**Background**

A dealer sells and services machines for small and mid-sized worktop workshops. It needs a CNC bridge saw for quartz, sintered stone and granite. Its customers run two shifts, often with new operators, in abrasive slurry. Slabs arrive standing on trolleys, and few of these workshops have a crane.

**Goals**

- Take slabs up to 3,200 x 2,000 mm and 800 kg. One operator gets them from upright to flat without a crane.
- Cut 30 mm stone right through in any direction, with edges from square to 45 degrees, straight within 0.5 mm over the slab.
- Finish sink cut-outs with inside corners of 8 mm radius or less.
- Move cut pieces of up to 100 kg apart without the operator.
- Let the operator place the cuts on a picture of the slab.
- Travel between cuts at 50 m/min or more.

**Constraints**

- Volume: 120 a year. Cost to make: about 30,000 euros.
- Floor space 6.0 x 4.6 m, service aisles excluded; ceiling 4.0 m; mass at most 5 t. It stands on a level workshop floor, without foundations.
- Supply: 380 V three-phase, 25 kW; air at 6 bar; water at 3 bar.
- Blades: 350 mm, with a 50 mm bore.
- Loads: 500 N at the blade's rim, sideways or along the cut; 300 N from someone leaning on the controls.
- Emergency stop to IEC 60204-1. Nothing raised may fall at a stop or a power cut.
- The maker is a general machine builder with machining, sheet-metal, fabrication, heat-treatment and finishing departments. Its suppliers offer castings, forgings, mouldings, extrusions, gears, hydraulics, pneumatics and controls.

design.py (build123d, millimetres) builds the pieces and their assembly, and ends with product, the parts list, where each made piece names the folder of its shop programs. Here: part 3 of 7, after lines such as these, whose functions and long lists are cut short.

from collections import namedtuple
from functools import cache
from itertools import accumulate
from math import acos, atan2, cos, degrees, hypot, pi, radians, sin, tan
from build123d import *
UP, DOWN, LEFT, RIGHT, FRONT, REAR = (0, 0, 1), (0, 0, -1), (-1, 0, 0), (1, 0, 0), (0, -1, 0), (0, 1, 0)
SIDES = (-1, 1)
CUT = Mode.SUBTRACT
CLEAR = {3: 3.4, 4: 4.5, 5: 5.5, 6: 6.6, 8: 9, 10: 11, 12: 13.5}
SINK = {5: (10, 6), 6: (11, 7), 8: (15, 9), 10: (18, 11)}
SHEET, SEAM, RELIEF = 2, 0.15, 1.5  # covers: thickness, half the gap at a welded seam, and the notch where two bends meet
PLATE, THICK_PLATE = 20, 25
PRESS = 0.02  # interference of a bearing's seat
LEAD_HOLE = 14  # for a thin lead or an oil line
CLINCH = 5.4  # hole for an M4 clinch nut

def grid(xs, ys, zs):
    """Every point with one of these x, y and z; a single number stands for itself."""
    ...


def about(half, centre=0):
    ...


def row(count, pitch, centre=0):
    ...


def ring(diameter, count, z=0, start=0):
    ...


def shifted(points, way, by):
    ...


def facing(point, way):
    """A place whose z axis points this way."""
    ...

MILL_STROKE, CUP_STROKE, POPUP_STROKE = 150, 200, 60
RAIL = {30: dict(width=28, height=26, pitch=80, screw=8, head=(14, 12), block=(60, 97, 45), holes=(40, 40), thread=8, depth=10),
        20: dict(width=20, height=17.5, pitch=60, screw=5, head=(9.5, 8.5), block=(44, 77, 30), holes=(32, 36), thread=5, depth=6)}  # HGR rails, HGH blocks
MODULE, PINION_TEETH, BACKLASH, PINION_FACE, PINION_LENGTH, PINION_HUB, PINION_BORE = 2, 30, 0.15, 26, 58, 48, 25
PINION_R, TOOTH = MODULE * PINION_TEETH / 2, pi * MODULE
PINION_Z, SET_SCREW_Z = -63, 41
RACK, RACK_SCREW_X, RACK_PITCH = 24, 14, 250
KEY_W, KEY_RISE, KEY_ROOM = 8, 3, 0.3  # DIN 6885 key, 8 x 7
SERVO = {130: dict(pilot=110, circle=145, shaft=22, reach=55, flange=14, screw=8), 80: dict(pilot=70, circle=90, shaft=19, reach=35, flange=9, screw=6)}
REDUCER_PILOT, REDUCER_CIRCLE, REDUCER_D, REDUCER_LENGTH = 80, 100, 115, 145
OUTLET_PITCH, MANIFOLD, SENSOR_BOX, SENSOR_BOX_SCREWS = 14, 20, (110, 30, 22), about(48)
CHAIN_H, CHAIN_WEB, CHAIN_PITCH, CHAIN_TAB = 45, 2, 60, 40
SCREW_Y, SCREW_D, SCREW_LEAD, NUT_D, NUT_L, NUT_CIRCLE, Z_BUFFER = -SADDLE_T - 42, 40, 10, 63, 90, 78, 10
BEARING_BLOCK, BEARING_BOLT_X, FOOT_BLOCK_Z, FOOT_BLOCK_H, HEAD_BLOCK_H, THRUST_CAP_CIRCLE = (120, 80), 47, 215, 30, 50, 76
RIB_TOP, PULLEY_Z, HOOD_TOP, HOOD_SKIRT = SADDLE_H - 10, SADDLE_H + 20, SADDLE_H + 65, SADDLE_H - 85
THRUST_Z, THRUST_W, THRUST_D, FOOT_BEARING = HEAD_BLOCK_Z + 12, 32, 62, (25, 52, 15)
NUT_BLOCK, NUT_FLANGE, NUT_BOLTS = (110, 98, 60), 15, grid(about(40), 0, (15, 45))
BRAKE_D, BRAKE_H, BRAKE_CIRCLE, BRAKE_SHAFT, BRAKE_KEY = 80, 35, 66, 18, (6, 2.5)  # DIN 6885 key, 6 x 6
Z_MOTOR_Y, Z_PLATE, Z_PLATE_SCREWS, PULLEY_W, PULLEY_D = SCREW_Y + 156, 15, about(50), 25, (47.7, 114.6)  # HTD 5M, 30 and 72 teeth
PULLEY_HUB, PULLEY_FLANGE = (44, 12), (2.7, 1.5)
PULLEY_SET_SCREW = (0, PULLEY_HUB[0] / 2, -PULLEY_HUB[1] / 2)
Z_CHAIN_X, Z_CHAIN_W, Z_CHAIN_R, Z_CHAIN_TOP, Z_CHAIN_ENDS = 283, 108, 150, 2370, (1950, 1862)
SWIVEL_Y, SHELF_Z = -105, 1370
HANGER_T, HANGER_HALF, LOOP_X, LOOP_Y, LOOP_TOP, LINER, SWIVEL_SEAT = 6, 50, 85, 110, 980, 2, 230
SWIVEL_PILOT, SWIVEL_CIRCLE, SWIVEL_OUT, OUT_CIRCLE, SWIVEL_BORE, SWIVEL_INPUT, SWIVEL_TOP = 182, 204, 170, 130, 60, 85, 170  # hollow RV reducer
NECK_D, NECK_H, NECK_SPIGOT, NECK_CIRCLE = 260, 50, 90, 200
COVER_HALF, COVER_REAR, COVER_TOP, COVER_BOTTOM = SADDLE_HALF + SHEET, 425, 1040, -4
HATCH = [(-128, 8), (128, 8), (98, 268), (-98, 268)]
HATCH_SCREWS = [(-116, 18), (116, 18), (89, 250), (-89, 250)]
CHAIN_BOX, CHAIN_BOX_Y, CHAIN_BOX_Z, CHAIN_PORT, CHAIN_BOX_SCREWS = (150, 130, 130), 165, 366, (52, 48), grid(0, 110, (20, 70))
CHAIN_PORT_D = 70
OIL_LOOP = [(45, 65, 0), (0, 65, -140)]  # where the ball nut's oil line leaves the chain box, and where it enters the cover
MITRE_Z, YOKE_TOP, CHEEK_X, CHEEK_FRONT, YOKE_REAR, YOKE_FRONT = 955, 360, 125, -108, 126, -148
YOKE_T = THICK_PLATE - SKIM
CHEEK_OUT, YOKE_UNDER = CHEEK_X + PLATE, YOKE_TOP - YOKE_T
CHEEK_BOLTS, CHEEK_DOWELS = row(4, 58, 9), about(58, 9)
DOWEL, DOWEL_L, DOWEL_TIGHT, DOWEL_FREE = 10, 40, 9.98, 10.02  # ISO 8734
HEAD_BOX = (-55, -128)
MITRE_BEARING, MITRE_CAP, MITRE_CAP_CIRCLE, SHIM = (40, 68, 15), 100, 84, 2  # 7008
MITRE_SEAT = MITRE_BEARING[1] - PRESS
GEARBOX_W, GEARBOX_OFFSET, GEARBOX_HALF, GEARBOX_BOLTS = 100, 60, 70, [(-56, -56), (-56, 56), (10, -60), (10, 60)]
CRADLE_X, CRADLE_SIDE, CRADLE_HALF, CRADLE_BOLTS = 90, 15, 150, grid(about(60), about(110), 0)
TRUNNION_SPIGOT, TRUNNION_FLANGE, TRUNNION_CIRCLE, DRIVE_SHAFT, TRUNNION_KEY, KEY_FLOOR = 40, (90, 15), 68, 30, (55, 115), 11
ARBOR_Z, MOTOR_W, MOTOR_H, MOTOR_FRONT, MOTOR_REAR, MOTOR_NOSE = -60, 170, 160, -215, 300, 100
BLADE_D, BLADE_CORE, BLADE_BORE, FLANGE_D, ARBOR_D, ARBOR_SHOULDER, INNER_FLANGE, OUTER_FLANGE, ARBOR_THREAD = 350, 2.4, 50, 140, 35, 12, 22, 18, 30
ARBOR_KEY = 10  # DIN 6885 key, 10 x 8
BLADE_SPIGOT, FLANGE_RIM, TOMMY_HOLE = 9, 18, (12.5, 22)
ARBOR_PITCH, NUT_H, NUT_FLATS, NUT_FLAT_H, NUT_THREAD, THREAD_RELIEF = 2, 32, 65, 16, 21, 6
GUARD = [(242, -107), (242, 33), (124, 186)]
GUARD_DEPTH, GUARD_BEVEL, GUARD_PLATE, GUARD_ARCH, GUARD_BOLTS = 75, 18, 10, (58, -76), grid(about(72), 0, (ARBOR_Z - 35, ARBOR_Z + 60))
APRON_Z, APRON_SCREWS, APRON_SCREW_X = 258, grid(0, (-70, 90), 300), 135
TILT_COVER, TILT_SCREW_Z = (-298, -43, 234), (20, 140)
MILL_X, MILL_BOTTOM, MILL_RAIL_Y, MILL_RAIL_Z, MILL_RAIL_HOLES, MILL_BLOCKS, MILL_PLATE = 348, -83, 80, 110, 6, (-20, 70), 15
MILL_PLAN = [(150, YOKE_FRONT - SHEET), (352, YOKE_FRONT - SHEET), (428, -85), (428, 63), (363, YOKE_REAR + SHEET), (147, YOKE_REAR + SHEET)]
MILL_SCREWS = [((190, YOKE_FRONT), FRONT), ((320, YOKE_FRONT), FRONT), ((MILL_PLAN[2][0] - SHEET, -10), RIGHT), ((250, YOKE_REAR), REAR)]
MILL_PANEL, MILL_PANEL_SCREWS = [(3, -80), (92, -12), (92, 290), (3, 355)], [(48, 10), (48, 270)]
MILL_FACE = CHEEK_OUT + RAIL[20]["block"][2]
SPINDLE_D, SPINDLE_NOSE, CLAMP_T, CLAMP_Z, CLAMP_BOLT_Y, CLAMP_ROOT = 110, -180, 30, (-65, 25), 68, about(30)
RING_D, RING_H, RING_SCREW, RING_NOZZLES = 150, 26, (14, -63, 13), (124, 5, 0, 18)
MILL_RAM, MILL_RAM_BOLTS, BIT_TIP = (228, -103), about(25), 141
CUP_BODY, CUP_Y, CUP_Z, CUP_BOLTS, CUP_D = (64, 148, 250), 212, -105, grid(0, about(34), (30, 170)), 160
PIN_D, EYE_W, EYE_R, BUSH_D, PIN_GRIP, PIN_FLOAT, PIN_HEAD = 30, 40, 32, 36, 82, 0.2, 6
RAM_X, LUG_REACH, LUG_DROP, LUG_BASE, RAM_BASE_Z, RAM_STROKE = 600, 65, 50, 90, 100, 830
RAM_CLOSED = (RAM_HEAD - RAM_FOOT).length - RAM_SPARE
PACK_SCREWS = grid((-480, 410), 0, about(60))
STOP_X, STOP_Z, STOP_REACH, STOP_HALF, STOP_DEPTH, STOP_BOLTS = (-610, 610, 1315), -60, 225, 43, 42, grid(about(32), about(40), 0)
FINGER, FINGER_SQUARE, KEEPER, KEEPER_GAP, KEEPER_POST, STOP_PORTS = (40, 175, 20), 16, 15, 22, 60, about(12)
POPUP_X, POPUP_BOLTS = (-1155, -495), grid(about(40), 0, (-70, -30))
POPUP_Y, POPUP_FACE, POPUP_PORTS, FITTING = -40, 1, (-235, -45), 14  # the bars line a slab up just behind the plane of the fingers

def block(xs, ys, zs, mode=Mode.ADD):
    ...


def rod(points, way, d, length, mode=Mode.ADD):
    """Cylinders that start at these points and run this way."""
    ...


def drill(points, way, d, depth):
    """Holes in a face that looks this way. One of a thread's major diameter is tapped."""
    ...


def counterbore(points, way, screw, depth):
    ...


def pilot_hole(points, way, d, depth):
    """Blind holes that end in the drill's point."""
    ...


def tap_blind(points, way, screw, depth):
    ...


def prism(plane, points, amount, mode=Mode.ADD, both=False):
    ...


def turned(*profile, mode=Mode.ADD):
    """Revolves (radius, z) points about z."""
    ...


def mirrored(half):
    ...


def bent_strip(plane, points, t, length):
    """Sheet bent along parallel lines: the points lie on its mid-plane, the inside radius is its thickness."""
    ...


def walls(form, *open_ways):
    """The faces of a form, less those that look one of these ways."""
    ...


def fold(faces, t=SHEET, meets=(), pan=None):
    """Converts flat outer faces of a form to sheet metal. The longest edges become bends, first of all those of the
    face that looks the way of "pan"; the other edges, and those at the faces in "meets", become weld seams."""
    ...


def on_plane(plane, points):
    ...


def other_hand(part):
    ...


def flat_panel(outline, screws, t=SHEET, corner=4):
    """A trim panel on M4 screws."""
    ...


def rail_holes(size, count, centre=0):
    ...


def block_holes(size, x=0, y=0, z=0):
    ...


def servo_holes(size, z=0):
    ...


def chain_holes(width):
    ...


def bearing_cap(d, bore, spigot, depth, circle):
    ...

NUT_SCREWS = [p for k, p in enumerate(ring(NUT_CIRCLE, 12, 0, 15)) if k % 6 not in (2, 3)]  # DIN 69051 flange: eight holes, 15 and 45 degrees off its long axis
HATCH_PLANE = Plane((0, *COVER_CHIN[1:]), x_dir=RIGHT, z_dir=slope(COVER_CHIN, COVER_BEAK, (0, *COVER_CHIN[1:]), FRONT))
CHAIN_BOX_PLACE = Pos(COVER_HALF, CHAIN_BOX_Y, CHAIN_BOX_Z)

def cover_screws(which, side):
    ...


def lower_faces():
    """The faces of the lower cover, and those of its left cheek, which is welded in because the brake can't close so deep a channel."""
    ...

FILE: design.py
def make_lower_cover():
    shell, cheek = lower_faces()
    with BuildPart() as cover:
        fold(shell, meets=cheek)
        prism(HATCH_PLANE, [(-98, 34), (98, 34), (76, 236), (-76, 236)], -SHEET, CUT)
        drill(on_plane(HATCH_PLANE, HATCH_SCREWS), HATCH_PLANE.z_dir, CLINCH, SHEET)
        drill(cover_screws("lower", 1), RIGHT, CLEAR[5], SHEET)
        drill([(CHAIN_BOX_PLACE * Pos(p)).position for p in CHAIN_BOX_SCREWS], RIGHT, CLINCH, SHEET)
        drill([(CHAIN_BOX_PLACE * Pos(0, *CHAIN_PORT)).position], RIGHT, CHAIN_PORT_D, SHEET)
        drill([(CHAIN_BOX_PLACE * Pos(OIL_LOOP[1])).position], RIGHT, LEAD_HOLE, SHEET)
    return cover.part


def make_hatch():
    with BuildPart() as hatch:
        add(flat_panel(HATCH, HATCH_SCREWS))
        with BuildSketch():
            with Locations((0, 128)):
                SlotOverall(114, 26)
                SlotOverall(114, 26, rotation=90)
                with PolarLocations(40, 2, start_angle=50):
                    Circle(8.5)
        extrude(amount=SHEET, mode=CUT)
    return hatch.part


def chain_box_tab():
    return grid([Z_CHAIN_X - COVER_HALF + x for x in chain_holes(Z_CHAIN_W)], SHEET, Z_CHAIN_ENDS[1] - CHAIN_TAB - SHELF_Z - CHAIN_BOX_Z)


def make_chain_box():
    """Takes the moving end of the Z chain and leads its cables into the cover."""
    with BuildPart() as form:
        block(*[(0, v) for v in CHAIN_BOX])
    with BuildPart() as case:
        fold(walls(form.part, UP, REAR), pan=FRONT)
        drill(CHAIN_BOX_SCREWS, LEFT, CLEAR[4], SHEET)
        drill([(0, *CHAIN_PORT)], LEFT, CHAIN_PORT_D, SHEET)
        drill(OIL_LOOP[:1], DOWN, LEAD_HOLE, SHEET)
        drill(chain_box_tab(), REAR, CLEAR[4], SHEET)
    return case.part


# ================================================================ head
BLADE_FACE = ARBOR_SHOULDER + INNER_FLANGE
NUT_FACE = BLADE_FACE + BLADE_CORE + OUTER_FLANGE
ARBOR_STUD = (NUT_FACE - 2, NUT_FACE + NUT_THREAD + 1)
MILL_CORNER = Plane((*MILL_PLAN[1], 0), x_dir=Vector(MILL_PLAN[2]) - Vector(MILL_PLAN[1]), z_dir=(Vector(MILL_PLAN[2]) - Vector(MILL_PLAN[1])).cross(Vector(UP)))
GUARD_SLOPE = Plane((sum(p[0] for p in GUARD[1:]) / 2 + 8, MOTOR_FRONT - 33, sum(p[1] for p in GUARD[1:]) / 2 - 8 * (GUARD[2][1] - GUARD[1][1]) / (GUARD[1][0] - GUARD[2][0])),
                    x_dir=REAR, z_dir=(GUARD[2][1] - GUARD[1][1], 0, GUARD[1][0] - GUARD[2][0]))
GUARD_SCREWS = [(grid(side * GUARD[0][0], MOTOR_FRONT - GUARD_PLATE / 2, (-80, 5)), (side, 0, 0)) for side in SIDES] + [(grid(about(80), MOTOR_FRONT - GUARD_PLATE / 2, GUARD[2][1]), UP)]
NOZZLE_SCREWS = grid(about(16), 0, 0)
CUP_PLACES = [Pos(side * (CHEEK_OUT + CUP_BODY[0] / 2), CUP_Y, CUP_Z) for side in SIDES]
YOKE_SCREW_Z = YOKE_TOP - YOKE_T / 2


def make_neck():
    """Joins the swivel's output to the yoke; its rim keeps the spray from the seal."""
    r, bore, pilot, spigot = NECK_D / 2, SWIVEL_BORE / 2, SWIVEL_OUT / 2 + 0.02, NECK_SPIGOT / 2 - 0.02
    with BuildPart() as neck:
        turned((bore, -4), (bore + 1, -5), (spigot - 0.5, -5), (spigot, -4.5), (spigot, 0), (r - 1, 0), (r, 1), (r, NECK_H + 2), (r - 1, NECK_H + 3),
               (pilot + 0.5, NECK_H + 3), (pilot, NECK_H + 2.5), (pilot, NECK_H), (bore + 1, NECK_H), (bore, NECK_H - 1))
        counterbore(ring(OUT_CIRCLE, 6), DOWN, 10, NECK_H)
        tap_blind(ring(NECK_CIRCLE, 6, 0, 30), DOWN, 10, 25)
    return neck.part


def yoke_blank(spare=0):
    """With so much to spare on its left edge."""
    (_, front), (a, _), (side, b), (_, c), (d, rear), _ = MILL_PLAN
    left = -CHEEK_X - spare
    with BuildPart() as top:
        prism(Plane.XY.offset(YOKE_UNDER), [(left, front + SHEET), (a - 3, front + SHEET), (side - SHEET, b + 3), (side - SHEET, c - 3), (d - 3, rear - SHEET), (left, rear - SHEET)], YOKE_T)
        drill([(0, 0, YOKE_TOP)], UP, NECK_SPIGOT, YOKE_T)
    return top.part


def make_yoke_top():
    """Reaches out over the milling spindle and roofs its housing. Its top, and the edge that the left cheek is dowelled to, are milled after welding."""
    with BuildPart() as top:
        add(yoke_blank())
        drill(ring(NECK_CIRCLE, 6, YOKE_TOP, 30), UP, CLEAR[10], YOKE_T)
        counterbore(grid([MILL_RAM[0] + x for x in MILL_RAM_BOLTS], [MILL_RAM[1] + y for y in MILL_RAM_BOLTS], YOKE_TOP), UP, 8, YOKE_T)
        tap_blind(grid([HEAD_BOX[0] + x for x in SENSOR_BOX_SCREWS], HEAD_BOX[1], YOKE_UNDER), DOWN, 5, 11)
        pilot_hole(grid(-CHEEK_X, CHEEK_DOWELS, YOKE_SCREW_Z), LEFT, DOWEL_TIGHT, DOWEL_L - PLATE + 2)
        tap_blind(grid(-CHEEK_X, CHEEK_BOLTS, YOKE_SCREW_Z), LEFT, 10, 22)
        for (x, y), way in MILL_SCREWS + [((APRON_SCREW_X, YOKE_FRONT), FRONT)]:
            tap_blind([(x, y, YOKE_SCREW_Z)], way, 5, 12)
    return top.part


def cheek(top, seat):
    """A cheek of the yoke, from its inner face outward: the mitre bearing's seat, a cable port, and the seat of a cup cylinder."""
    rear = CUP_Y + CUP_BODY[1] / 2
    with BuildPart() as plate:
        prism(Plane.YZ, [(CHEEK_FRONT, top), (CHEEK_FRONT, -80), (100, -80), (130, CUP_Z), (rear, CUP_Z), (rear, 130), (YOKE_REAR, 225), (YOKE_REAR, top)], PLATE)
        drill([(0, 0, 0)], LEFT, seat, PLATE)
        drill([(0, 0, 200)], LEFT, 56, PLATE)
        drill([(0, CUP_Y + y, CUP_Z + z) for _, y, z in CUP_BOLTS], LEFT, 10, PLATE)
    return plate.part


def mitre_cap_screws():
    return [(0, x, y) for x, y, _ in ring(MITRE_CAP_CIRCLE, 4, 0, 45)]


def make_right_cheek():
    """Its bearing slides in an H7 seat, so that the cap can preload the pair"""
    with BuildPart() as plate:
        add(cheek(YOKE_UNDER, MITRE_BEARING[1]))
        drill(mitre_cap_screws(), LEFT, 6, PLATE)
        drill(grid(0, about(MILL_RAIL_Y), rail_holes(20, MILL_RAIL_HOLES, MILL_RAIL_Z)), LEFT, 5, PLATE)
    return plate.part


def make_left_cheek():
    """Two dowels keep its seat in line with that of the right cheek; their holes are reamed through it and the yoke's top together, with a mandrel in both seats"""
    with BuildPart() as plate:
        add(other_hand(cheek(YOKE_TOP, MITRE_SEAT)))
        drill(grid(-PLATE, CHEEK_DOWELS, YOKE_SCREW_Z), LEFT, DOWEL_FREE, PLATE)
        counterbore(grid(-PLATE, CHEEK_BOLTS, YOKE_SCREW_Z), LEFT, 10, PLATE)
        drill([(-PLATE, y, z) for y, z in GEARBOX_BOLTS], LEFT, 8, PLATE)
        drill(shifted(APRON_SCREWS, LEFT, PLATE), LEFT, 5, PLATE)
        tap_blind(grid(-PLATE / 2, CHEEK_FRONT, TILT_SCREW_Z), FRONT, 5, 12)
    return plate.part


def make_mitre_cap():
    """Its spigot bears on the outer ring; the shim under its flange is peeled until the pair has 0.02 of preload"""
    return bearing_cap(MITRE_CAP, 0, MITRE_BEARING[1], PLATE - 1 - MITRE_BEARING[2] + SHIM, MITRE_CAP_CIRCLE)


def trunnion(*end):
    """From the face that bolts to the cradle: spigot, flange, shoulder and bearing seat"""
    r, seat, flange = MITRE_BEARING[0] / 2, CHEEK_X + 1 - CRADLE_X - CRADLE_SIDE, TRUNNION_FLANGE[0] / 2
    spigot = TRUNNION_SPIGOT / 2 - 0.02
    with BuildPart() as stub:
        turned((0, -6), (spigot - 0.5, -6), (spigot, -5.5), (spigot, 0), (flange - 0.5, 0), (flange, 0.5), (flange, TRUNNION_FLANGE[1] - 0.5), (flange - 0.5, TRUNNION_FLANGE[1]), (24, TRUNNION_FLANGE[1]), (24, seat),
               (r, seat), (r, seat + MITRE_BEARING[2] - 0.5), (r - 0.5, seat + MITRE_BEARING[2]), *end)
        counterbore(ring(TRUNNION_CIRCLE, 6, TRUNNION_FLANGE[1], 30), UP, 8, TRUNNION_FLANGE[1])
    return stub.part


def make_trunnion():
    return trunnion((0, CHEEK_X + 1 - CRADLE_X - CRADLE_SIDE + MITRE_BEARING[2]))


def make_drive_trunnion():
    """Runs on into the hollow shaft of the mitre gearbox, with a DIN 6885 key"""
    step, end = CHEEK_X + 1 - CRADLE_X - CRADLE_SIDE + MITRE_BEARING[2], TRUNNION_KEY[1] + 15
    r = DRIVE_SHAFT / 2 - PRESS / 2
    with BuildPart() as stub:
        add(trunnion((r, step), (r, end - 1), (r - 1, end), (0, end)))
        with BuildSketch(Plane.YZ.offset(KEY_FLOOR)):
            with Locations((0, sum(TRUNNION_KEY) / 2)):
                SlotOverall(TRUNNION_KEY[1] - TRUNNION_KEY[0], KEY_W, rotation=90)
        extrude(amount=5, mode=CUT)
    return stub.part


def make_cradle_top():
    """The blade motor hangs from it"""
    with BuildPart() as top:
        block(about(CRADLE_X), about(CRADLE_HALF), (0, PLATE))
        drill(shifted(CRADLE_BOLTS, UP, PLATE), UP, CLEAR[10], PLATE)
    return top.part


def make_cradle_side():
    with BuildPart() as side:
        prism(Plane.XY, mirrored([(55, -55), (CRADLE_HALF, 5), (CRADLE_HALF, 55)]), CRADLE_SIDE)
        drill([(0, 0, CRADLE_SIDE)], UP, TRUNNION_SPIGOT, CRADLE_SIDE)
        drill(ring(TRUNNION_CIRCLE, 6, CRADLE_SIDE, 30), UP, 8, CRADLE_SIDE)
    return side.part


def make_guard_plate():
    outline = [(GUARD[0][0] - SHEET, GUARD[0][1]), (GUARD[1][0] - SHEET, GUARD[1][1] - 2), (GUARD[2][0] - 2, GUARD[2][1] - SHEET)]
    with BuildPart() as plate:
        with BuildSketch(Plane.XZ.offset(-MOTOR_FRONT)):
            Polygon(*mirrored(outline), align=None)
            with Locations((0, ARBOR_Z)):
                Circle(MOTOR_NOSE / 2 + 0.5, mode=CUT)
                Rectangle(MOTOR_NOSE - 20, 60, align=(Align.CENTER, Align.MAX), mode=CUT)
        extrude(amount=GUARD_PLATE)
        drill(shifted(GUARD_BOLTS, REAR, MOTOR_FRONT - GUARD_PLATE), FRONT, CLEAR[8], GUARD_PLATE)
        for points, way in GUARD_SCREWS:
            tap_blind(shifted(points, way, -SHEET), way, 5, 12)
    return plate.part


def make_guard():
    front, corners = MOTOR_FRONT - GUARD_DEPTH, mirrored(GUARD)
    with BuildPart() as form:
        prism(Plane.XZ.offset(-MOTOR_FRONT - 6), corners, GUARD_DEPTH + 6)
        chamfer(form.faces().sort_by(Axis.Y)[0].edges().sort_by(Axis.Z)[1:], GUARD_BEVEL)
    with BuildPart() as guard:
        fold(walls(form.part, DOWN, REAR), pan=FRONT)
        with BuildSketch(Plane.XZ.offset(-front)):
            with Locations((0, GUARD_ARCH[1])):
                Circle(GUARD_ARCH[0])
                Rectangle(2 * GUARD_ARCH[0], 60, align=(Align.CENTER, Align.MAX))
        extrude(amount=-SHEET, mode=CUT)
        for points, way in GUARD_SCREWS:
            drill(points, way, CLEAR[5], SHEET)
        drill(on_plane(GUARD_SLOPE, NOZZLE_SCREWS), GUARD_SLOPE.z_dir, CLINCH, SHEET)
    return guard.part


def make_inner_flange():
    """Keyed to the arbor; its spigot centres the 50 bore of the blade, and a 12 bar in its rim holds the arbor while the nut is turned"""
    bore, r, spigot, end = ARBOR_D / 2 + 0.01, FLANGE_D / 2, BLADE_BORE / 2 - 0.02, INNER_FLANGE + BLADE_SPIGOT
    with BuildPart() as flange:
        turned((bore, 0.5), (bore + 0.5, 0), (45, 0), (r, INNER_FLANGE - FLANGE_RIM), (r, INNER_FLANGE), (spigot, INNER_FLANGE), (spigot, end - 0.5), (spigot - 0.5, end), (bore, end))
        block((0, ARBOR_D / 2 + KEY_RISE + KEY_ROOM), about(ARBOR_KEY / 2), (0, end), CUT)
        for side in SIDES:
            pilot_hole([(side * r, 0, INNER_FLANGE - FLANGE_RIM / 2)], (side, 0, 0), *TOMMY_HOLE)
    return flange.part


def make_outer_flange():
    """Recessed for the inner flange's spigot"""
    bore, r, recess, depth = ARBOR_D / 2 + 0.05, FLANGE_D / 2, BLADE_BORE / 2 + 0.25, BLADE_SPIGOT - 1
    with BuildPart() as flange:
        turned((bore, depth + 0.5), (bore + 0.5, depth), (recess, depth), (recess, 1.5), (recess + 0.5, 1), (r - 18, 1), (r - 17, 0), (r, 0), (r, 6), (42, OUTER_FLANGE), (bore, OUTER_FLANGE))
    return flange.part


def make_arbor_nut():
    """A cap nut, M30 x 2, left-handed so that the cut tightens it; the thread ends in a relief."""
    r, floor = ARBOR_THREAD / 2, NUT_THREAD + THREAD_RELIEF
    with BuildPart() as nut:
        turned((r, 0), (37, 0), (38, 1), (38, NUT_H - 4), (34, NUT_H), (0, NUT_H), (0, floor), (r + 0.25, floor), (r + 0.25, NUT_THREAD), (r, NUT_THREAD))
        for side in SIDES:
            block((side * NUT_FLATS / 2, side * 40), about(40), (NUT_H - NUT_FLAT_H, NUT_H), CUT)
    return nut.part

def make_apron():
    left, front = -CHEEK_OUT - SHEET / 2, YOKE_FRONT - SHEET / 2
    with BuildPart() as apron:
        bent_strip(Plane.XY.offset((APRON_Z + YOKE_TOP) / 2), [(left, YOKE_REAR), (left, front), (MILL_PLAN[0][0] - 1, front)], SHEET, YOKE_TOP - APRON_Z)
        drill(shifted(APRON_SCREWS, LEFT, CHEEK_OUT + SHEET), LEFT, CLEAR[5], SHEET)
        drill([(APRON_SCREW_X, YOKE_FRONT - SHEET, YOKE_SCREW_Z)], FRONT, CLEAR[5], SHEET)
    return apron.part


def make_tilt_cover():
    outer, low, high = TILT_COVER
    front, inner = CHEEK_FRONT - SHEET, -CHEEK_OUT - 1
    with BuildPart() as form:
        prism(Plane.XZ, [(outer, low), (inner, low), (inner, high), (outer + 25, high), (outer, high - 25)], front, both=True)
    with BuildPart() as cover:
        fold(walls(form.part, DOWN, RIGHT), pan=LEFT)
        block((inner - 1, -CHEEK_X), (front, CHEEK_FRONT), (low, high - 4))
        drill(grid(-CHEEK_X - PLATE / 2, front, TILT_SCREW_Z), FRONT, CLEAR[5], SHEET)
    return cover.part


def make_mill_cover():
    with BuildPart() as form:
        prism(Plane.XY.offset(MILL_BOTTOM), MILL_PLAN, YOKE_TOP - MILL_BOTTOM)
    with BuildPart() as cover:
        fold(walls(form.part, UP, DOWN, LEFT))
        for (x, y), way in MILL_SCREWS:
            drill(shifted([(x, y, YOKE_SCREW_Z)], way, SHEET), way, CLEAR[5], SHEET)
        drill(on_plane(MILL_CORNER, MILL_PANEL_SCREWS), MILL_CORNER.z_dir, CLINCH, SHEET)
    return cover.part


def make_mill_panel():
    return flat_panel(MILL_PANEL, MILL_PANEL_SCREWS, corner=2)


def mill_block_holes():
    return [(MILL_PLATE, y + u, z + v) for y in about(MILL_RAIL_Y) for z in MILL_BLOCKS for u, v, _ in block_holes(20)]


def make_mill_carriage():
    """Rides on four size 20 blocks"""
    with BuildPart() as plate:
        block((0, MILL_PLATE), about(MILL_RAIL_Y + 28), (CLAMP_Z[0] - CLAMP_T / 2, MILL_BLOCKS[1] + 30))
        counterbore(mill_block_holes(), RIGHT, 5, MILL_PLATE)
        counterbore(grid(0, CLAMP_ROOT, CLAMP_Z), LEFT, 8, MILL_PLATE)
    return plate.part


def make_spindle_clamp():
    """Origin on the spindle's axis. The ear of the lower one takes the cylinder's rod"""
    root, ear, wing = MILL_FACE + MILL_PLATE - MILL_X, MILL_RAM[0] - MILL_X, CLAMP_BOLT_Y + 12
    outline = [(root, -50), (ear - 18, -50), (ear - 18, MILL_RAM[1] - 15), (ear + 18, MILL_RAM[1] - 15), (ear + 50, -wing), (-1, -wing), (-1, wing), (-45, wing), (-75, 50), (root, 50)]
    with BuildPart() as clamp:
        with BuildSketch():
            Polygon(*outline, align=None)
            Circle(SPINDLE_D / 2, mode=CUT)
        extrude(amount=CLAMP_T / 2, both=True)
        fillet([e for e in clamp.edges().filter_by(Axis.Z) if root + 1 < e.center().X < -10], 10)
        drill([(ear, MILL_RAM[1], CLAMP_T / 2)], UP, CLEAR[10], CLAMP_T)
        tap_blind(grid(root, CLAMP_ROOT, 0), LEFT, 8, 22)
        tap_blind(grid(-1, about(CLAMP_BOLT_Y), 0), RIGHT, 8, 22)
    return clamp.part


def make_clamp_cap():
    with BuildPart() as cap:
        with BuildSketch():
            Circle(SPINDLE_D / 2 + 14)
            Rectangle(80, 2 * (CLAMP_BOLT_Y + 9))
            Circle(SPINDLE_D / 2, mode=CUT)
            with Locations((1, 0)):
                Rectangle(200, 200, align=(Align.MAX, Align.CENTER), mode=CUT)
        extrude(amount=CLAMP_T / 2, both=True)
        fillet([e for e in cap.edges().filter_by(Axis.Z) if abs(e.center().X - 40) < 0.1 and abs(e.center().Y) < CLAMP_BOLT_Y], 8)
        drill(grid(40, about(CLAMP_BOLT_Y), 0), RIGHT, CLEAR[8], 40)
    return cap.part


# ================================================================ standard parts
def hex_socket(z, across, depth):
    with BuildSketch(Plane.XY.offset(z)) as key:
        RegularPolygon(across / 2, 6, major_radius=False)
    extrude(key.sketch, -depth, mode=CUT)


@cache
def cap_screw(d, length):
    """ISO 4762"""
    head, key = {4: (7, 3), 5: (8.5, 4), 6: (10, 5), 8: (13, 6), 10: (16, 8), 12: (18, 10)}[d]
    with BuildPart() as screw:
        rod([(0, 0, 0)], UP, head, d)
        rod([(0, 0, 0)], DOWN, d, length)
        hex_socket(d, key, 0.55 * d)
    return screw.part


@cache
def button_screw(d, length):
    """ISO 7380"""
    head, height, key = {3: (5.7, 1.65, 2), 4: (7.6, 2.2, 2.5), 5: (9.5, 2.75, 3), 6: (10.5, 3.3, 4)}[d]
    with BuildPart() as screw:
        turned((0, -length), (d / 2, -length), (d / 2, 0), (head / 2, 0), (head / 2, 0.25 * height), (0.3 * head, height), (0, height))
        hex_socket(height, key, 0.6 * height)
    return screw.part


@cache
def hex_bolt(d, length, across, height):
    """ISO 4017, and DIN 571 for wood"""
    with BuildPart() as bolt:
        with BuildSketch():
            RegularPolygon(across / 2, 6, major_radius=False)
        extrude(amount=height)
        rod([(0, 0, 0)], DOWN, d, length)
    return bolt.part


@cache
def hex_nut(d, across, height):
    with BuildPart() as nut:
        with BuildSketch():
            RegularPolygon(across / 2, 6, major_radius=False)
            Circle(d / 2, mode=CUT)
        extrude(amount=height)
    return nut.part


@cache
def sleeve(bore, d, length):
    """Any plain ring: a bearing's race, a standoff, a buffer."""
    with BuildPart() as part:
        rod([(0, 0, 0)], UP, d, length)
        drill([(0, 0, 0)], DOWN, bore, length)
    return part.part


@cache
def clinch_nut():
    with BuildPart() as nut:
        turned((2, -0.9), (CLINCH / 2, -0.9), (CLINCH / 2, 0), (3.95, 0), (3.95, 2), (2, 2))
    return nut.part


def make_earth_stud():
    with BuildPart() as pin:
        turned((0, 0), (7, 0), (7, 2), (3, 2), (3, 9), (0, 9))
    return pin.part


def make_set_screw():
    with BuildPart() as screw:
        rod([(0, 0, 0)], DOWN, 6, 10)
        hex_socket(0, 3, 3.5)
    return screw.part


def make_grease_nipple():
    """DIN 71412 A, M6 x 1"""
    with BuildPart() as nipple:
        with BuildSketch():
            RegularPolygon(3.5, 6, major_radius=False)
        extrude(amount=3)
        turned((0, -5.5), (3, -5.5), (3, 3), (2.25, 5), (2.25, 6), (3.25, 7.5), (3.25, 8.5), (2, 10), (0, 10))
    return nipple.part


def make_key():
    with BuildPart() as key:
        with BuildSketch(Plane.YZ.offset(KEY_FLOOR)):
            with Locations((0, sum(TRUNNION_KEY) / 2)):
                SlotOverall(TRUNNION_KEY[1] - TRUNNION_KEY[0], KEY_W, rotation=90)
        extrude(amount=7)
    return key.part


def make_buffer(d, height, stud):
    with BuildPart() as buffer:
        turned((0, -1.2 * stud), (stud / 2, -1.2 * stud), (stud / 2, 0), (d / 2, 0), (d / 2, height - 3), (d / 2 - 3, height), (0, height))
    return buffer.part


def make_switch(length):
    with BuildPart() as switch:
        rod([(0, 0, 0)], DOWN, 12, length)
    return switch.part


def make_dowel():
    r = DOWEL / 2
    with BuildPart() as pin:
        turned((0, 0), (r - 0.5, 0), (r, -1), (r, 1 - DOWEL_L), (r - 0.5, -DOWEL_L), (0, -DOWEL_L))
    return pin.part


def make_shim():
    with BuildPart() as shim:
        add(sleeve(MITRE_BEARING[1] + 0.5, MITRE_CAP, SHIM))
        drill(ring(MITRE_CAP_CIRCLE, 4, SHIM, 45), UP, CLEAR[6], SHIM)
    return shim.part


# ================================================================ guides, racks and the ball screw
def rail_section(size, play=0):
    half, h = RAIL[size]["width"] / 2 + play, RAIL[size]["height"]
    return mirrored([(half, -play), (half, 0.25 * h - play), (half - 3, 0.4 * h - play), (half - 3, 0.55 * h - play), (half, 0.7 * h - play), (half, h + play)])


def make_rail(size, count):
    rail = RAIL[size]
    with BuildPart() as bar:
        prism(Plane.XZ, rail_section(size), count * rail["pitch"] / 2, both=True)
        holes = grid(0, rail_holes(size, count), rail["height"])
        drill(holes, UP, CLEAR[rail["screw"]], rail["height"])
        drill(holes, UP, *rail["head"])
    return bar.part


@cache
def make_guide_block(size):
    rail = RAIL[size]
    w, length, h = rail["block"]
    with BuildPart() as runner:
        block(about(w / 2), about(0.36 * length), (5, h))
        block(about(w / 2 - 1), about(length / 2), (5, h - 1))
        prism(Plane.XZ, rail_section(size, 0.03), length, CUT, both=True)
        drill(block_holes(size, z=h), UP, rail["thread"], rail["depth"])
    return runner.part


def make_rack(teeth, holes):
    """Along y, with its pitch line at x = 0 and its teeth toward -x; the butted metre lengths are drawn as one"""
    lean, gap = tan(radians(20)) * MODULE, TOOTH / 4
    flanks = [(x, y + dy) for y in row(teeth - 1, TOOTH) for x, dy in ((-MODULE, -gap - lean), (1.25 * MODULE, 1.25 * lean - gap), (1.25 * MODULE, gap - 1.25 * lean), (-MODULE, gap + lean))]
    end = teeth * TOOTH / 2
    with BuildPart() as rack:
        prism(Plane.XY, [(RACK - MODULE, -end), (-MODULE, -end), *flanks, (-MODULE, end), (RACK - MODULE, end)], RACK)
        counterbore(grid(RACK_SCREW_X, row(holes, RACK_PITCH), RACK), UP, 6, RACK)
    return rack.part


def make_ball_screw():
    """40 x 10, with machined ends, keyed for the pulley and the brake; its thread is drawn plain"""
    foot, end = FOOT_BLOCK_Z + 10, FOOT_BLOCK_Z - BRAKE_H + 8
    with BuildPart() as screw:
        turned((0, foot - 2), (12.5 + PRESS / 4, foot - 2), (12.5 + PRESS / 4, foot + 15), (16, foot + 15), (16, foot + 22), (SCREW_D / 2, foot + 22), (SCREW_D / 2, THRUST_Z), (15, THRUST_Z), (15, PULLEY_Z), (11, PULLEY_Z), (11, PULLEY_Z + PULLEY_W), (0, PULLEY_Z + PULLEY_W))
        block((0, 11 + KEY_RISE), about(KEY_W / 2), (PULLEY_Z + 2, PULLEY_Z + PULLEY_W - 2))
        rod([(0, 0, end)], UP, BRAKE_SHAFT, foot - end)
        block((0, BRAKE_SHAFT / 2 + BRAKE_KEY[1]), about(BRAKE_KEY[0] / 2), (end + 2, end + 22))
    return screw.part


def make_ball_nut():
    with BuildPart() as nut:
        rod([(0, 0, NUT_L)], DOWN, 93, NUT_FLANGE)
        block(about(50), about(35), (0, NUT_L), Mode.INTERSECT)
        rod([(0, 0, 0)], UP, NUT_D - 0.04, NUT_L)
        drill([(0, 0, NUT_L)], UP, SCREW_D + 0.1, NUT_L)
        drill(shifted(NUT_SCREWS, UP, NUT_L), UP, CLEAR[8], NUT_FLANGE)
    return nut.part


def make_mitre_ring(outer):
    bore, d, width = MITRE_BEARING
    edge, gap = (d / 2, 0.05) if outer else (bore / 2, 0)
    with BuildPart() as race:
        turned((edge, 0), (29 + gap, 0), (29 + gap, 5), (25 + gap, width - 5), (25 + gap, width), (edge, width))
    return race.part


def make_brake_case():
    """Hangs under the screw's foot, and closes when its coil has no current; the hub runs clear of it, on the screw's own bearing."""
    r = BRAKE_D / 2
    with BuildPart() as case:
        turned((17, 0), (r, 0), (r, 2 - BRAKE_H), (r - 2, -BRAKE_H), (0, -BRAKE_H), (0, 4 - BRAKE_H), (17, 4 - BRAKE_H), (17, -20.3), (29, -20.3), (29, -11.7), (17, -11.7))
        drill(ring(BRAKE_CIRCLE, 4, 0, 45), UP, CLEAR[5], BRAKE_H)
    return case.part


def make_brake_hub():
    bore, end = BRAKE_SHAFT / 2, 8 - BRAKE_H
    with BuildPart() as hub:
        turned((bore, -2), (15, -2), (15, -12), (27, -12), (27, -20), (15, -20), (15, end), (bore, end))
        block((0, bore + BRAKE_KEY[1] + KEY_ROOM), about(BRAKE_KEY[0] / 2), (end, 0), CUT)
    return hub.part


def make_pulley(d, hub=False):
    """Flanged on both sides, keyed, and pressed on or held by a set screw in its hub; drawn at its pitch diameter"""
    bore, (rise, t) = SERVO[130]["shaft"] - (0 if hub else 2 * PRESS), PULLEY_FLANGE
    r = d / 2
    with BuildPart() as pulley:
        turned((bore / 2, 0), (r + rise, 0), (r + rise, t), (r, t), (r, PULLEY_W - t), (r + rise, PULLEY_W - t), (r + rise, PULLEY_W), (bore / 2, PULLEY_W))
        if hub:
            turned((bore / 2, 0), (PULLEY_HUB[0] / 2, 0), (PULLEY_HUB[0] / 2, -PULLEY_HUB[1]), (bore / 2, -PULLEY_HUB[1]))
            drill([PULLEY_SET_SCREW], REAR, 6, PULLEY_HUB[0] / 2)
        block((0, bore / 2 + KEY_RISE + KEY_ROOM), about(KEY_W / 2), (-PULLEY_HUB[1], PULLEY_W), CUT)
    return pulley.part


def make_belt():
    span, (small, large) = Z_MOTOR_Y - SCREW_Y, PULLEY_D
    lean = (large - small) / 2 / span
    with BuildPart() as belt:
        for grow, mode in ((2.5, Mode.ADD), (0, CUT)):
            with BuildSketch():
                Circle(large / 2 + grow)
                with Locations((0, span)):
                    Circle(small / 2 + grow)
                Polygon(*mirrored([((d / 2 + grow) * (1 - lean**2) ** 0.5, y + (d / 2 + grow) * lean) for d, y in ((large, 0), (small, span))]), align=None)
            extrude(amount=20, mode=mode)
    return belt.part


# ================================================================ servos and reducers: the shaft points down from the flange
def servo_drum(size, length, grow=0):
    rod([(0, 0, 25 - grow)], UP, 0.5 * size + 2 * grow, 0.55 * length + 2 * grow, CUT if grow else Mode.ADD)
    rod([(0, 0, length - 45 - grow)], UP, 0.4 * size + 2 * grow, 8 + 2 * grow, CUT if grow else Mode.ADD)


@cache
def make_servo_case(size, length):
    """With its winding, bearings, encoder and plug, and the brake where it is long."""
    servo, half = SERVO[size], size / 2
    notch = servo["circle"] / 2 * cos(radians(45)) - servo["screw"] - 1
    with BuildPart() as case:
        block(about(half), about(half), (0, length - 25))
        chamfer(case.edges().filter_by(Axis.Z), 4)
        for x, y, _ in grid(SIDES, SIDES, 0):
            block((x * notch, x * half), (y * notch, y * half), (servo["flange"], length), CUT)
        rod([(0, 0, length - 25)], UP, 0.75 * size, 25)
        rod([(0, 0, 0)], DOWN, servo["pilot"] - 0.04, 3)
        rod([(-half, 0, length - 45)], LEFT, 24, 14)
        drill(servo_holes(size), DOWN, CLEAR[servo["screw"]], servo["flange"])
        drill([(0, 0, -3)], DOWN, servo["shaft"] + 0.1, length - 12)
        servo_drum(size, length, 0.5)
    return case.part


@cache
def make_servo_rotor(size, length):
    servo = SERVO[size]
    with BuildPart() as rotor:
        rod([(0, 0, -servo["reach"])], UP, servo["shaft"], servo["reach"] + length - 20)
        block((0, servo["shaft"] / 2 + KEY_RISE), about(KEY_W / 2), (2 - servo["reach"], 23 - servo["reach"]))
        servo_drum(size, length)
    return rotor.part


def servo_seat(size, at):
    """The pilot, the tapped holes and the room for the input, in a face that looks up."""
    servo = SERVO[size]
    drill([at], UP, servo["pilot"], 4)
    drill([at], UP, servo["shaft"] + 11, servo["reach"] + 5.05)
    drill([Vector(at) + Vector(p) for p in servo_holes(size)], UP, servo["screw"], 20)


@cache
def make_input_shaft(size, d, length):
    """A reducer's input: a keyed bore for the servo's shaft, and its sun wheel or pinion."""
    servo = SERVO[size]
    with BuildPart() as shaft:
        rod([(0, 0, -5)], DOWN, servo["shaft"] + 10, servo["reach"])
        rod([(0, 0, -5)], DOWN, d, length - 5)
        drill([(0, 0, -5)], UP, servo["shaft"], servo["reach"] - 5)
        block((0, servo["shaft"] / 2 + KEY_RISE + KEY_ROOM), about(KEY_W / 2), (-5, -servo["reach"]), CUT)
    return shaft.part


def make_reducer_case():
    with BuildPart() as case:
        rod([(0, 0, 0)], UP, REDUCER_D, REDUCER_LENGTH)
        block(about(65), about(65), (REDUCER_LENGTH - 40, REDUCER_LENGTH))
        rod([(0, 0, 0)], DOWN, REDUCER_PILOT - 0.04, 5)
        drill([(0, 0, -5)], DOWN, 35.1, 50)
        rod([(0, 0, 39.5)], UP, 91, 41, CUT)
        drill([(0, 0, REDUCER_LENGTH)], UP, 19, 70)
        servo_seat(130, (0, 0, REDUCER_LENGTH))
        drill(ring(REDUCER_CIRCLE, 4, 0, 45), DOWN, 8, 18)
    return case.part


def make_reducer_output():
    shoulder, r = PINION_Z + PINION_LENGTH - PLATE, PINION_BORE / 2
    with BuildPart() as shaft:
        turned((0, -62), (r - 0.5, -62), (r - 0.01, -61.5), (r - 0.01, shoulder), (17.5, shoulder), (17.5, 40), (45, 40), (45, 80), (9.5, 80), (9.5, 54), (0, 54))
        block((0, r + KEY_RISE), about(KEY_W / 2 - 0.01), (-60, shoulder - 3))
    return shaft.part


def make_swivel_case():
    with BuildPart() as case:
        turned((SWIVEL_OUT / 2 + 0.05, 2), (SWIVEL_PILOT / 2 - 0.06, 2), (SWIVEL_PILOT / 2 - 0.06, PLATE), (111, PLATE), (111, 2 * PLATE), (93, 2 * PLATE), (93, 130), (35.05, 130), (35.05, 115.5), (75.5, 115.5), (75.5, 60.5), (SWIVEL_OUT / 2 + 0.05, 60.5))
        block(about(42), about(42, SWIVEL_INPUT), (116, SWIVEL_TOP))
        block(about(20), (76, SWIVEL_INPUT + 20), (85, 116))
        servo_seat(80, (0, SWIVEL_INPUT, SWIVEL_TOP))
        drill([(0, SWIVEL_INPUT, SWIVEL_TOP)], UP, 19, 76)
        drill(ring(SWIVEL_CIRCLE, 6, 2 * PLATE), UP, CLEAR[8], PLATE)
    return case.part


def make_swivel_output():
    with BuildPart() as output:
        turned((SWIVEL_BORE / 2, -5), (SWIVEL_OUT / 2, -5), (SWIVEL_OUT / 2, 60), (75, 60), (75, 115), (35, 115), (35, 130), (SWIVEL_BORE / 2, 130))
        drill(ring(OUT_CIRCLE, 6, -5), DOWN, 10, 25)
    return output.part


def make_bore_liner():
    """Keeps the leads off the steel of the swivel's bore."""
    r, low = SWIVEL_BORE / 2, -NECK_H - 10
    with BuildPart() as liner:
        turned((r - LINER, low), (r, low), (r, 130), (r + 4, 130), (r + 4, 134), (r + 1, 134), (r - LINER, 130))
    return liner.part


def make_gearbox_case():
    """Origin on the cheek's outer face; its spigot holds the bearing's outer ring."""
    with BuildPart() as case:
        block((-GEARBOX_W, 0), (-GEARBOX_HALF, GEARBOX_OFFSET + 42), about(GEARBOX_HALF))
        fillet(case.edges().filter_by(Axis.X).group_by(Axis.Z)[0], 12)
        rod([(0, 0, 0)], RIGHT, MITRE_SEAT - 0.06, PLATE - 1 - MITRE_BEARING[2])
        drill([(PLATE, 0, 0)], RIGHT, 56, PLATE + 2)
        drill([(0, 0, 0)], RIGHT, 45.1, GEARBOX_W)
        rod([(15.5 - GEARBOX_W / 2, 0, 0)], LEFT, 101, 31, CUT)
        servo_seat(80, (-GEARBOX_W / 2, GEARBOX_OFFSET, GEARBOX_HALF))
        drill([(-GEARBOX_W / 2, GEARBOX_OFFSET, GEARBOX_HALF)], UP, 19, 111)
        drill([(0, y, z) for y, z in GEARBOX_BOLTS], RIGHT, CLEAR[8], GEARBOX_W)
    return case.part


def make_gearbox_output():
    with BuildPart() as output:
        turned((15, 2), (22.5, 2), (22.5, GEARBOX_W / 2 - 15), (50, GEARBOX_W / 2 - 15), (50, GEARBOX_W / 2 + 15), (22.5, GEARBOX_W / 2 + 15), (22.5, GEARBOX_W), (15, GEARBOX_W))
        block((0, 15 + KEY_RISE + KEY_ROOM), about(KEY_W / 2), (0, GEARBOX_W), CUT)
    return output.part


# ================================================================ blade motor, milling spindle and their nozzles
def make_blade_motor():
    """Origin on the front face; the arbor points along +z, the foot along +y."""
    length = MOTOR_REAR - MOTOR_FRONT
    with BuildPart() as motor:
        block(about(MOTOR_W / 2), about(MOTOR_H / 2), (70 - length, 0))
        chamfer(motor.edges().filter_by(Axis.Z), 8)
        for side in SIDES:
            for y in row(5, 22):
                block((side * (MOTOR_W / 2 - 6), side * MOTOR_W / 2), about(5, y), (100 - length, -30), CUT)
        turned((0, -length), (66, -length), (78, 12 - length), (78, 70 - length), (0, 70 - length))
        for r in (18, 34, 50):
            turned((r, -length), (r + 9, -length), (r + 9, 4 - length), (r, 4 - length), mode=CUT)
        block(about(55), (MOTOR_H / 2, MOTOR_H / 2 + 55), (72 - length, 142 - length))
        rod([(0, 0, 0)], UP, MOTOR_NOSE, GUARD_PLATE)
        drill([(0, 0, GUARD_PLATE)], UP, 55.1, 420)
        rod([(0, 0, -79.5)], DOWN, 85, 261, CUT)
        drill([(x, z - ARBOR_Z, 0) for x, _, z in GUARD_BOLTS], UP, 8, 20)
        drill([(x, MOTOR_H / 2, MOTOR_FRONT - y) for x, y, _ in CRADLE_BOLTS], REAR, 10, 22)
    return motor.part


def make_arbor():
    neck, end = ARBOR_STUD
    with BuildPart() as arbor:
        turned((0, -405), (27.5, -405), (27.5, -340), (42, -340), (42, -80), (27.5, -80), (27.5, ARBOR_SHOULDER), (ARBOR_D / 2, ARBOR_SHOULDER), (ARBOR_D / 2, neck), (ARBOR_THREAD / 2, neck), (ARBOR_THREAD / 2, end), (0, end))
        block((0, ARBOR_D / 2 + KEY_RISE), about(ARBOR_KEY / 2 - 0.01), (ARBOR_SHOULDER + 2, BLADE_FACE - 2))
    return arbor.part


def make_blade():
    r = BLADE_D / 2
    with BuildPart() as blade:
        turned((BLADE_BORE / 2, 0), (r - 10, 0), (r - 10, -0.4), (r, -0.4), (r, BLADE_CORE + 0.4), (r - 10, BLADE_CORE + 0.4), (r - 10, BLADE_CORE), (BLADE_BORE / 2, BLADE_CORE))
    return blade.part


def make_spindle_case():
    """Origin on the shoulder above its nose."""
    with BuildPart() as case:
        turned((16.05, -40), (39, -40), (40, -39), (40, 0), (SPINDLE_D / 2 - 2, 0), (SPINDLE_D / 2, 2), (SPINDLE_D / 2, 306), (SPINDLE_D / 2 - 4, 310), (14, 310), (14, 330), (0, 330), (0, 280), (16.05, 280), (16.05, 220.5), (28.5, 220.5), (28.5, 69.5), (16.05, 69.5))
    return case.part


def make_spindle_shaft():
    """With its collet nut and an M12 tool adapter."""
    with BuildPart() as shaft:
        turned((6, -107), (17, -107), (21, -102), (21, -84), (16, -84), (16, 70), (28, 70), (28, 220), (16, 220), (16, 275), (0, 275), (0, -90), (6, -90))
    return shaft.part


def make_router_bit():
    with BuildPart() as bit:
        turned((0, -BIT_TIP), (6, -BIT_TIP), (7, 1 - BIT_TIP), (7, -107), (6, -107), (6, -93), (0, -93))
    return bit.part


def jointed_hose(points, bead):
    """Ball-jointed coolant hose along a curve, with its nozzle."""
    path = Edge.make_spline([Vector(p) for p in points])
    count = round(path.length / (0.8 * bead))
    joints = [path @ (k / count) for k in range(count + 1)]
    with BuildPart(mode=Mode.PRIVATE) as segment:
        turned((0, -0.25 * bead), (0.36 * bead, -0.25 * bead), (0.5 * bead, 0.1 * bead), (0.3 * bead, 0.9 * bead), (0, 0.9 * bead))
    with Locations(*[facing(a, b - a) for a, b in zip(joints, joints[1:])]):
        add(segment.part)
    with Locations(facing(joints[-1], joints[-1] - joints[-2])):
        Cone(0.36 * bead, 0.18 * bead, 1.3 * bead, align=(Align.CENTER, Align.CENTER, Align.MIN))


def make_blade_nozzles():
    """A cock on the guard, and a hose that forks to both sides of the blade."""
    y = GUARD_SLOPE.origin.Y
    with BuildPart() as nozzles:
        with Locations(GUARD_SLOPE):
            block(about(22), about(13), (0, 3))
            block(about(10), about(13), (0, 24))
            rod([(0, 0, 24)], UP, 12, 12)
            drill(shifted(NOZZLE_SCREWS, UP, 3), UP, CLEAR[4], 3)
        jointed_hose([GUARD_SLOPE.from_local_coords((0, 0, 16)), (245, y, 62), (265, y, 20), (276, y, -18)], 17)
        jointed_hose([(276, y - 4, -24), (282, y - 16, -70), (266, y - 20, -120), (230, y - 18, -144), (185, y - 14, -150)], 17)
        jointed_hose([(282, y + 4, -24), (310, y + 14, -52), (311, y + 20, -98), (282, y + 20, -138), (220, y + 16, -152)], 17)
    return nozzles.part


def make_coolant_ring():
    """A slit collar on the spindle's nose."""
    r = RING_D / 2
    with BuildPart() as collar:
        turned((40, 0), (r - 2, 0), (r, 2), (r, RING_H - 2), (r - 2, RING_H), (40, RING_H))
        drill(ring(*RING_NOZZLES), DOWN, 8, 14)
        block(about(1), (-r, 0), (0, RING_H), CUT)
        rod([RING_SCREW], RIGHT, SINK[6][0], r, CUT)
        drill([RING_SCREW], RIGHT, CLEAR[6], RING_SCREW[0])
        drill([(0, *RING_SCREW[1:])], RIGHT, 6, 16)
    return collar.part


def make_mill_nozzle():
    """Set so that it ends above a 30 slab when the bit is through."""
    with BuildPart() as nozzle:
        rod([(0, 0, 10)], DOWN, 8, 11)
        rod([(0, 0, 0)], DOWN, 14, 8)
        jointed_hose([(0, 0, -9), (2, 0, -33), (-5, 0, -55)], 14)
    return nozzle.part


# ================================================================ cylinders
def ram_eye():
    rod([(-EYE_W / 2, 0, 0)], RIGHT, 2 * EYE_R - 4, EYE_W)
    drill([(EYE_W / 2, 0, 0)], RIGHT, PIN_D + 0.04, EYE_W)


def make_ram_barrel():
    floor = RAM_CLOSED - RAM_STROKE - 195
    with BuildPart() as barrel:
        turned((0, 55), (47.5, 55), (47.5, floor + RAM_STROKE + 100), (22.55, floor + RAM_STROKE + 100), (22.55, floor + RAM_STROKE + 50), (40, floor + RAM_STROKE + 50), (40, floor), (0, floor))
        block(about(EYE_W / 2), about(22), (0, 55))
        rod(grid(45, 0, (80, floor + RAM_STROKE + 70)), RIGHT, 26, 16)
        rod([(45, 0, floor + RAM_STROKE + 20)], RIGHT, 18, 25)  # its switch trips at 85 degrees of the table
        ram_eye()
    return barrel.part


def make_ram_rod():
    with BuildPart() as piston:
        turned((0, 60), (22.5, 60), (22.5, RAM_STROKE + 145), (39.95, RAM_STROKE + 145), (39.95, RAM_STROKE + 195), (0, RAM_STROKE + 195))
        block(about(EYE_W / 2), about(22), (0, 60))
        ram_eye()
    return piston.part


def air_bore(bore, stem, start, stroke):
    """The room for a piston 15 thick, and the way out for its rod, downward."""
    rod([(0, 0, start)], UP, bore, stroke + 15, CUT)
    rod([(0, 0, start)], DOWN, stem + 0.1, start, CUT)


def air_piston(bore, stem, at, end):
    rod([(0, 0, at)], UP, bore - 0.1, 15)
    rod([(0, 0, at)], DOWN, stem, at - end)


MILL_RAM_L = MILL_STROKE + 50
MILL_ROD_END = CLAMP_Z[0] + CLAMP_T / 2 - YOKE_UNDER + MILL_RAM_L


def make_mill_cylinder():
    with BuildPart() as body:
        block(about(33), about(33), (0, MILL_RAM_L))
        chamfer(body.edges().filter_by(Axis.Z), 3)
        air_bore(50, 16, 15, MILL_STROKE)
        drill(grid(MILL_RAM_BOLTS, MILL_RAM_BOLTS, MILL_RAM_L), UP, 8, 18)
    return body.part


def make_mill_rod():
    with BuildPart() as piston:
        air_piston(50, 16, 15, MILL_ROD_END)
        drill([(0, 0, MILL_ROD_END)], DOWN, 10, 22)
    return piston.part


def make_cup_cylinder():
    w, length, h = CUP_BODY
    with BuildPart() as body:
        block(about(w / 2), about(length / 2), (0, h))
        air_bore(50, 20, 18, CUP_STROKE)
        drill(grid(0, about(55), h), UP, 25.1, h)
        drill(shifted(CUP_BOLTS, RIGHT, w / 2), RIGHT, CLEAR[10], w)
    return body.part


def make_cup_carrier():
    with BuildPart() as carrier:
        block(about(CUP_BODY[0] / 2 - 1), about(CUP_BODY[1] / 2 - 1), (-26, -6))
        air_piston(50, 20, 18 + CUP_STROKE, -6)
        rod(grid(0, about(55), -6), UP, 25, CUP_BODY[2] + 50)
        drill([(0, 0, -26)], DOWN, 12, 18)
    return carrier.part


def make_cup():
    r = CUP_D / 2
    with BuildPart() as cup:
        turned((0, 14), (6, 14), (6, 0), (r - 10, 0), (r - 6, -12), (r, -32), (r - 5, -32), (r - 16, -16), (0, -16))
    return cup.part


def make_popup_body():
    """Lifts the bar that a slab is lined up against: origin on its axis, at the level of the frame's top."""
    with BuildPart() as body:
        block(about(28), about(28), (-250, -30))
        chamfer(body.edges().filter_by(Axis.Z), 4)
        block(about(50), (28, 40), (-82, -18))
        for z in (-250, -150, -52):
            block(about(29), (-29, 28), (z, z + 22))
        rod(grid(28, 0, POPUP_PORTS), RIGHT, FITTING, 22)  # a push-in tee in each port
        rod(grid(42, 0, POPUP_PORTS), FRONT, FITTING - 2, 18)
        rod([(0, 0, -225)], UP, 40, POPUP_STROKE + 15, CUT)
        drill([(0, 0, -30)], UP, 20.1, 150)
        drill(shifted(POPUP_BOLTS, REAR, 28), FRONT, CLEAR[6], 12)
    return body.part


def make_popup_rod():
    """Raised, its bar stands from 2 under the slats' top to 14 over it."""
    with BuildPart() as piston:
        rod([(0, 0, -225)], UP, 39.9, 15)
        rod([(0, 0, -225)], UP, 20, 249)
        with BuildSketch(Plane.XY.offset(8)):
            with Locations((-17, -17)):
                RectangleRounded(144, 17 + POPUP_FACE - POPUP_Y, 8, align=Align.MIN)
        extrude(amount=16)
    return piston.part


def make_stop_body():
    """Rack-and-pinion swing unit: origin on its shaft, at its foot."""
    with BuildPart() as body:
        block(about(STOP_HALF), about(53), (0, STOP_DEPTH))
        block((-STOP_REACH, -STOP_HALF), about(30), (2, STOP_DEPTH))
        rod(grid(-STOP_REACH, STOP_PORTS, STOP_DEPTH / 2), LEFT, FITTING - 2, 18)  # a push-in tee in each port
        rod(grid(-STOP_REACH - 10, STOP_PORTS, STOP_DEPTH / 2), UP, FITTING - 4, 18)
        drill([(0, 0, 0)], DOWN, 20.1, STOP_DEPTH)
        rod([(0, 0, 9.5)], UP, 31, 21, CUT)
        drill(STOP_BOLTS, DOWN, CLEAR[6], STOP_DEPTH)
    return body.part


def make_stop_shaft():
    with BuildPart() as shaft:
        block(about(FINGER_SQUARE / 2), about(FINGER_SQUARE / 2), (-KEEPER - FINGER[2], -KEEPER + 1))
        chamfer(shaft.edges().filter_by(Axis.Z), 2)
        rod([(0, 0, 1 - KEEPER)], UP, 20, KEEPER + STOP_DEPTH - 1)
        rod([(0, 0, 10)], UP, 30, 20)
    return shaft.part


def make_air_tee():
    with BuildPart() as tee:
        turned((0, -6), (3, -6), (3, 0), (7, 0), (7, 22), (0, 22))
        rod([(-22, 0, 15)], RIGHT, 13, 44)
    return tee.part


def make_power_pack():
    """Origin on its foot: motor, pump block with valves, and tank, in a line."""
    with BuildPart() as pack:
        block((-500, 430), (0, 8), about(78))
        block(about(55), (8, 160), (-62, 62))
        block(about(30), (40, 120), (62, 90))
        rod([(55, 118, 0)], RIGHT, 170, 330)
        rod([(-55, 118, 0)], LEFT, 175, 400)
        drill(PACK_SCREWS, FRONT, CLEAR[10], 8)
    return pack.part


# ================================================================ bellows and cable chains
def make_bellows(outline, depth, length, pleats):
    """Along +z. The outline is that of the ridges; the grooves lie by depth further in."""
    def inset(by):
        points, out = [Vector(p) for p in outline], []
        for k, p in enumerate(points):
            normals = [Vector(UP).cross(b - a).normalized() for a, b in zip(points[max(k - 1, 0):k + 1], points[max(k - 1, 0) + 1:k + 2])]
            mean = (normals[0] + normals[-1]).normalized()
            out.append(p + mean * (by / mean.dot(normals[0])))
        return out

    step = length / pleats / 2
    skin = min(1.2 * hypot(depth, step) / step, depth / 2)
    sections = [Wire.make_polygon([p + Vector(0, 0, k * step) for p in inset(depth * (k % 2)) + inset(depth * (k % 2) + skin)[::-1]]) for k in range(2 * pleats + 1)]
    with BuildPart() as bellows:
        add(Solid.make_loft(sections, ruled=True))
    return bellows.part
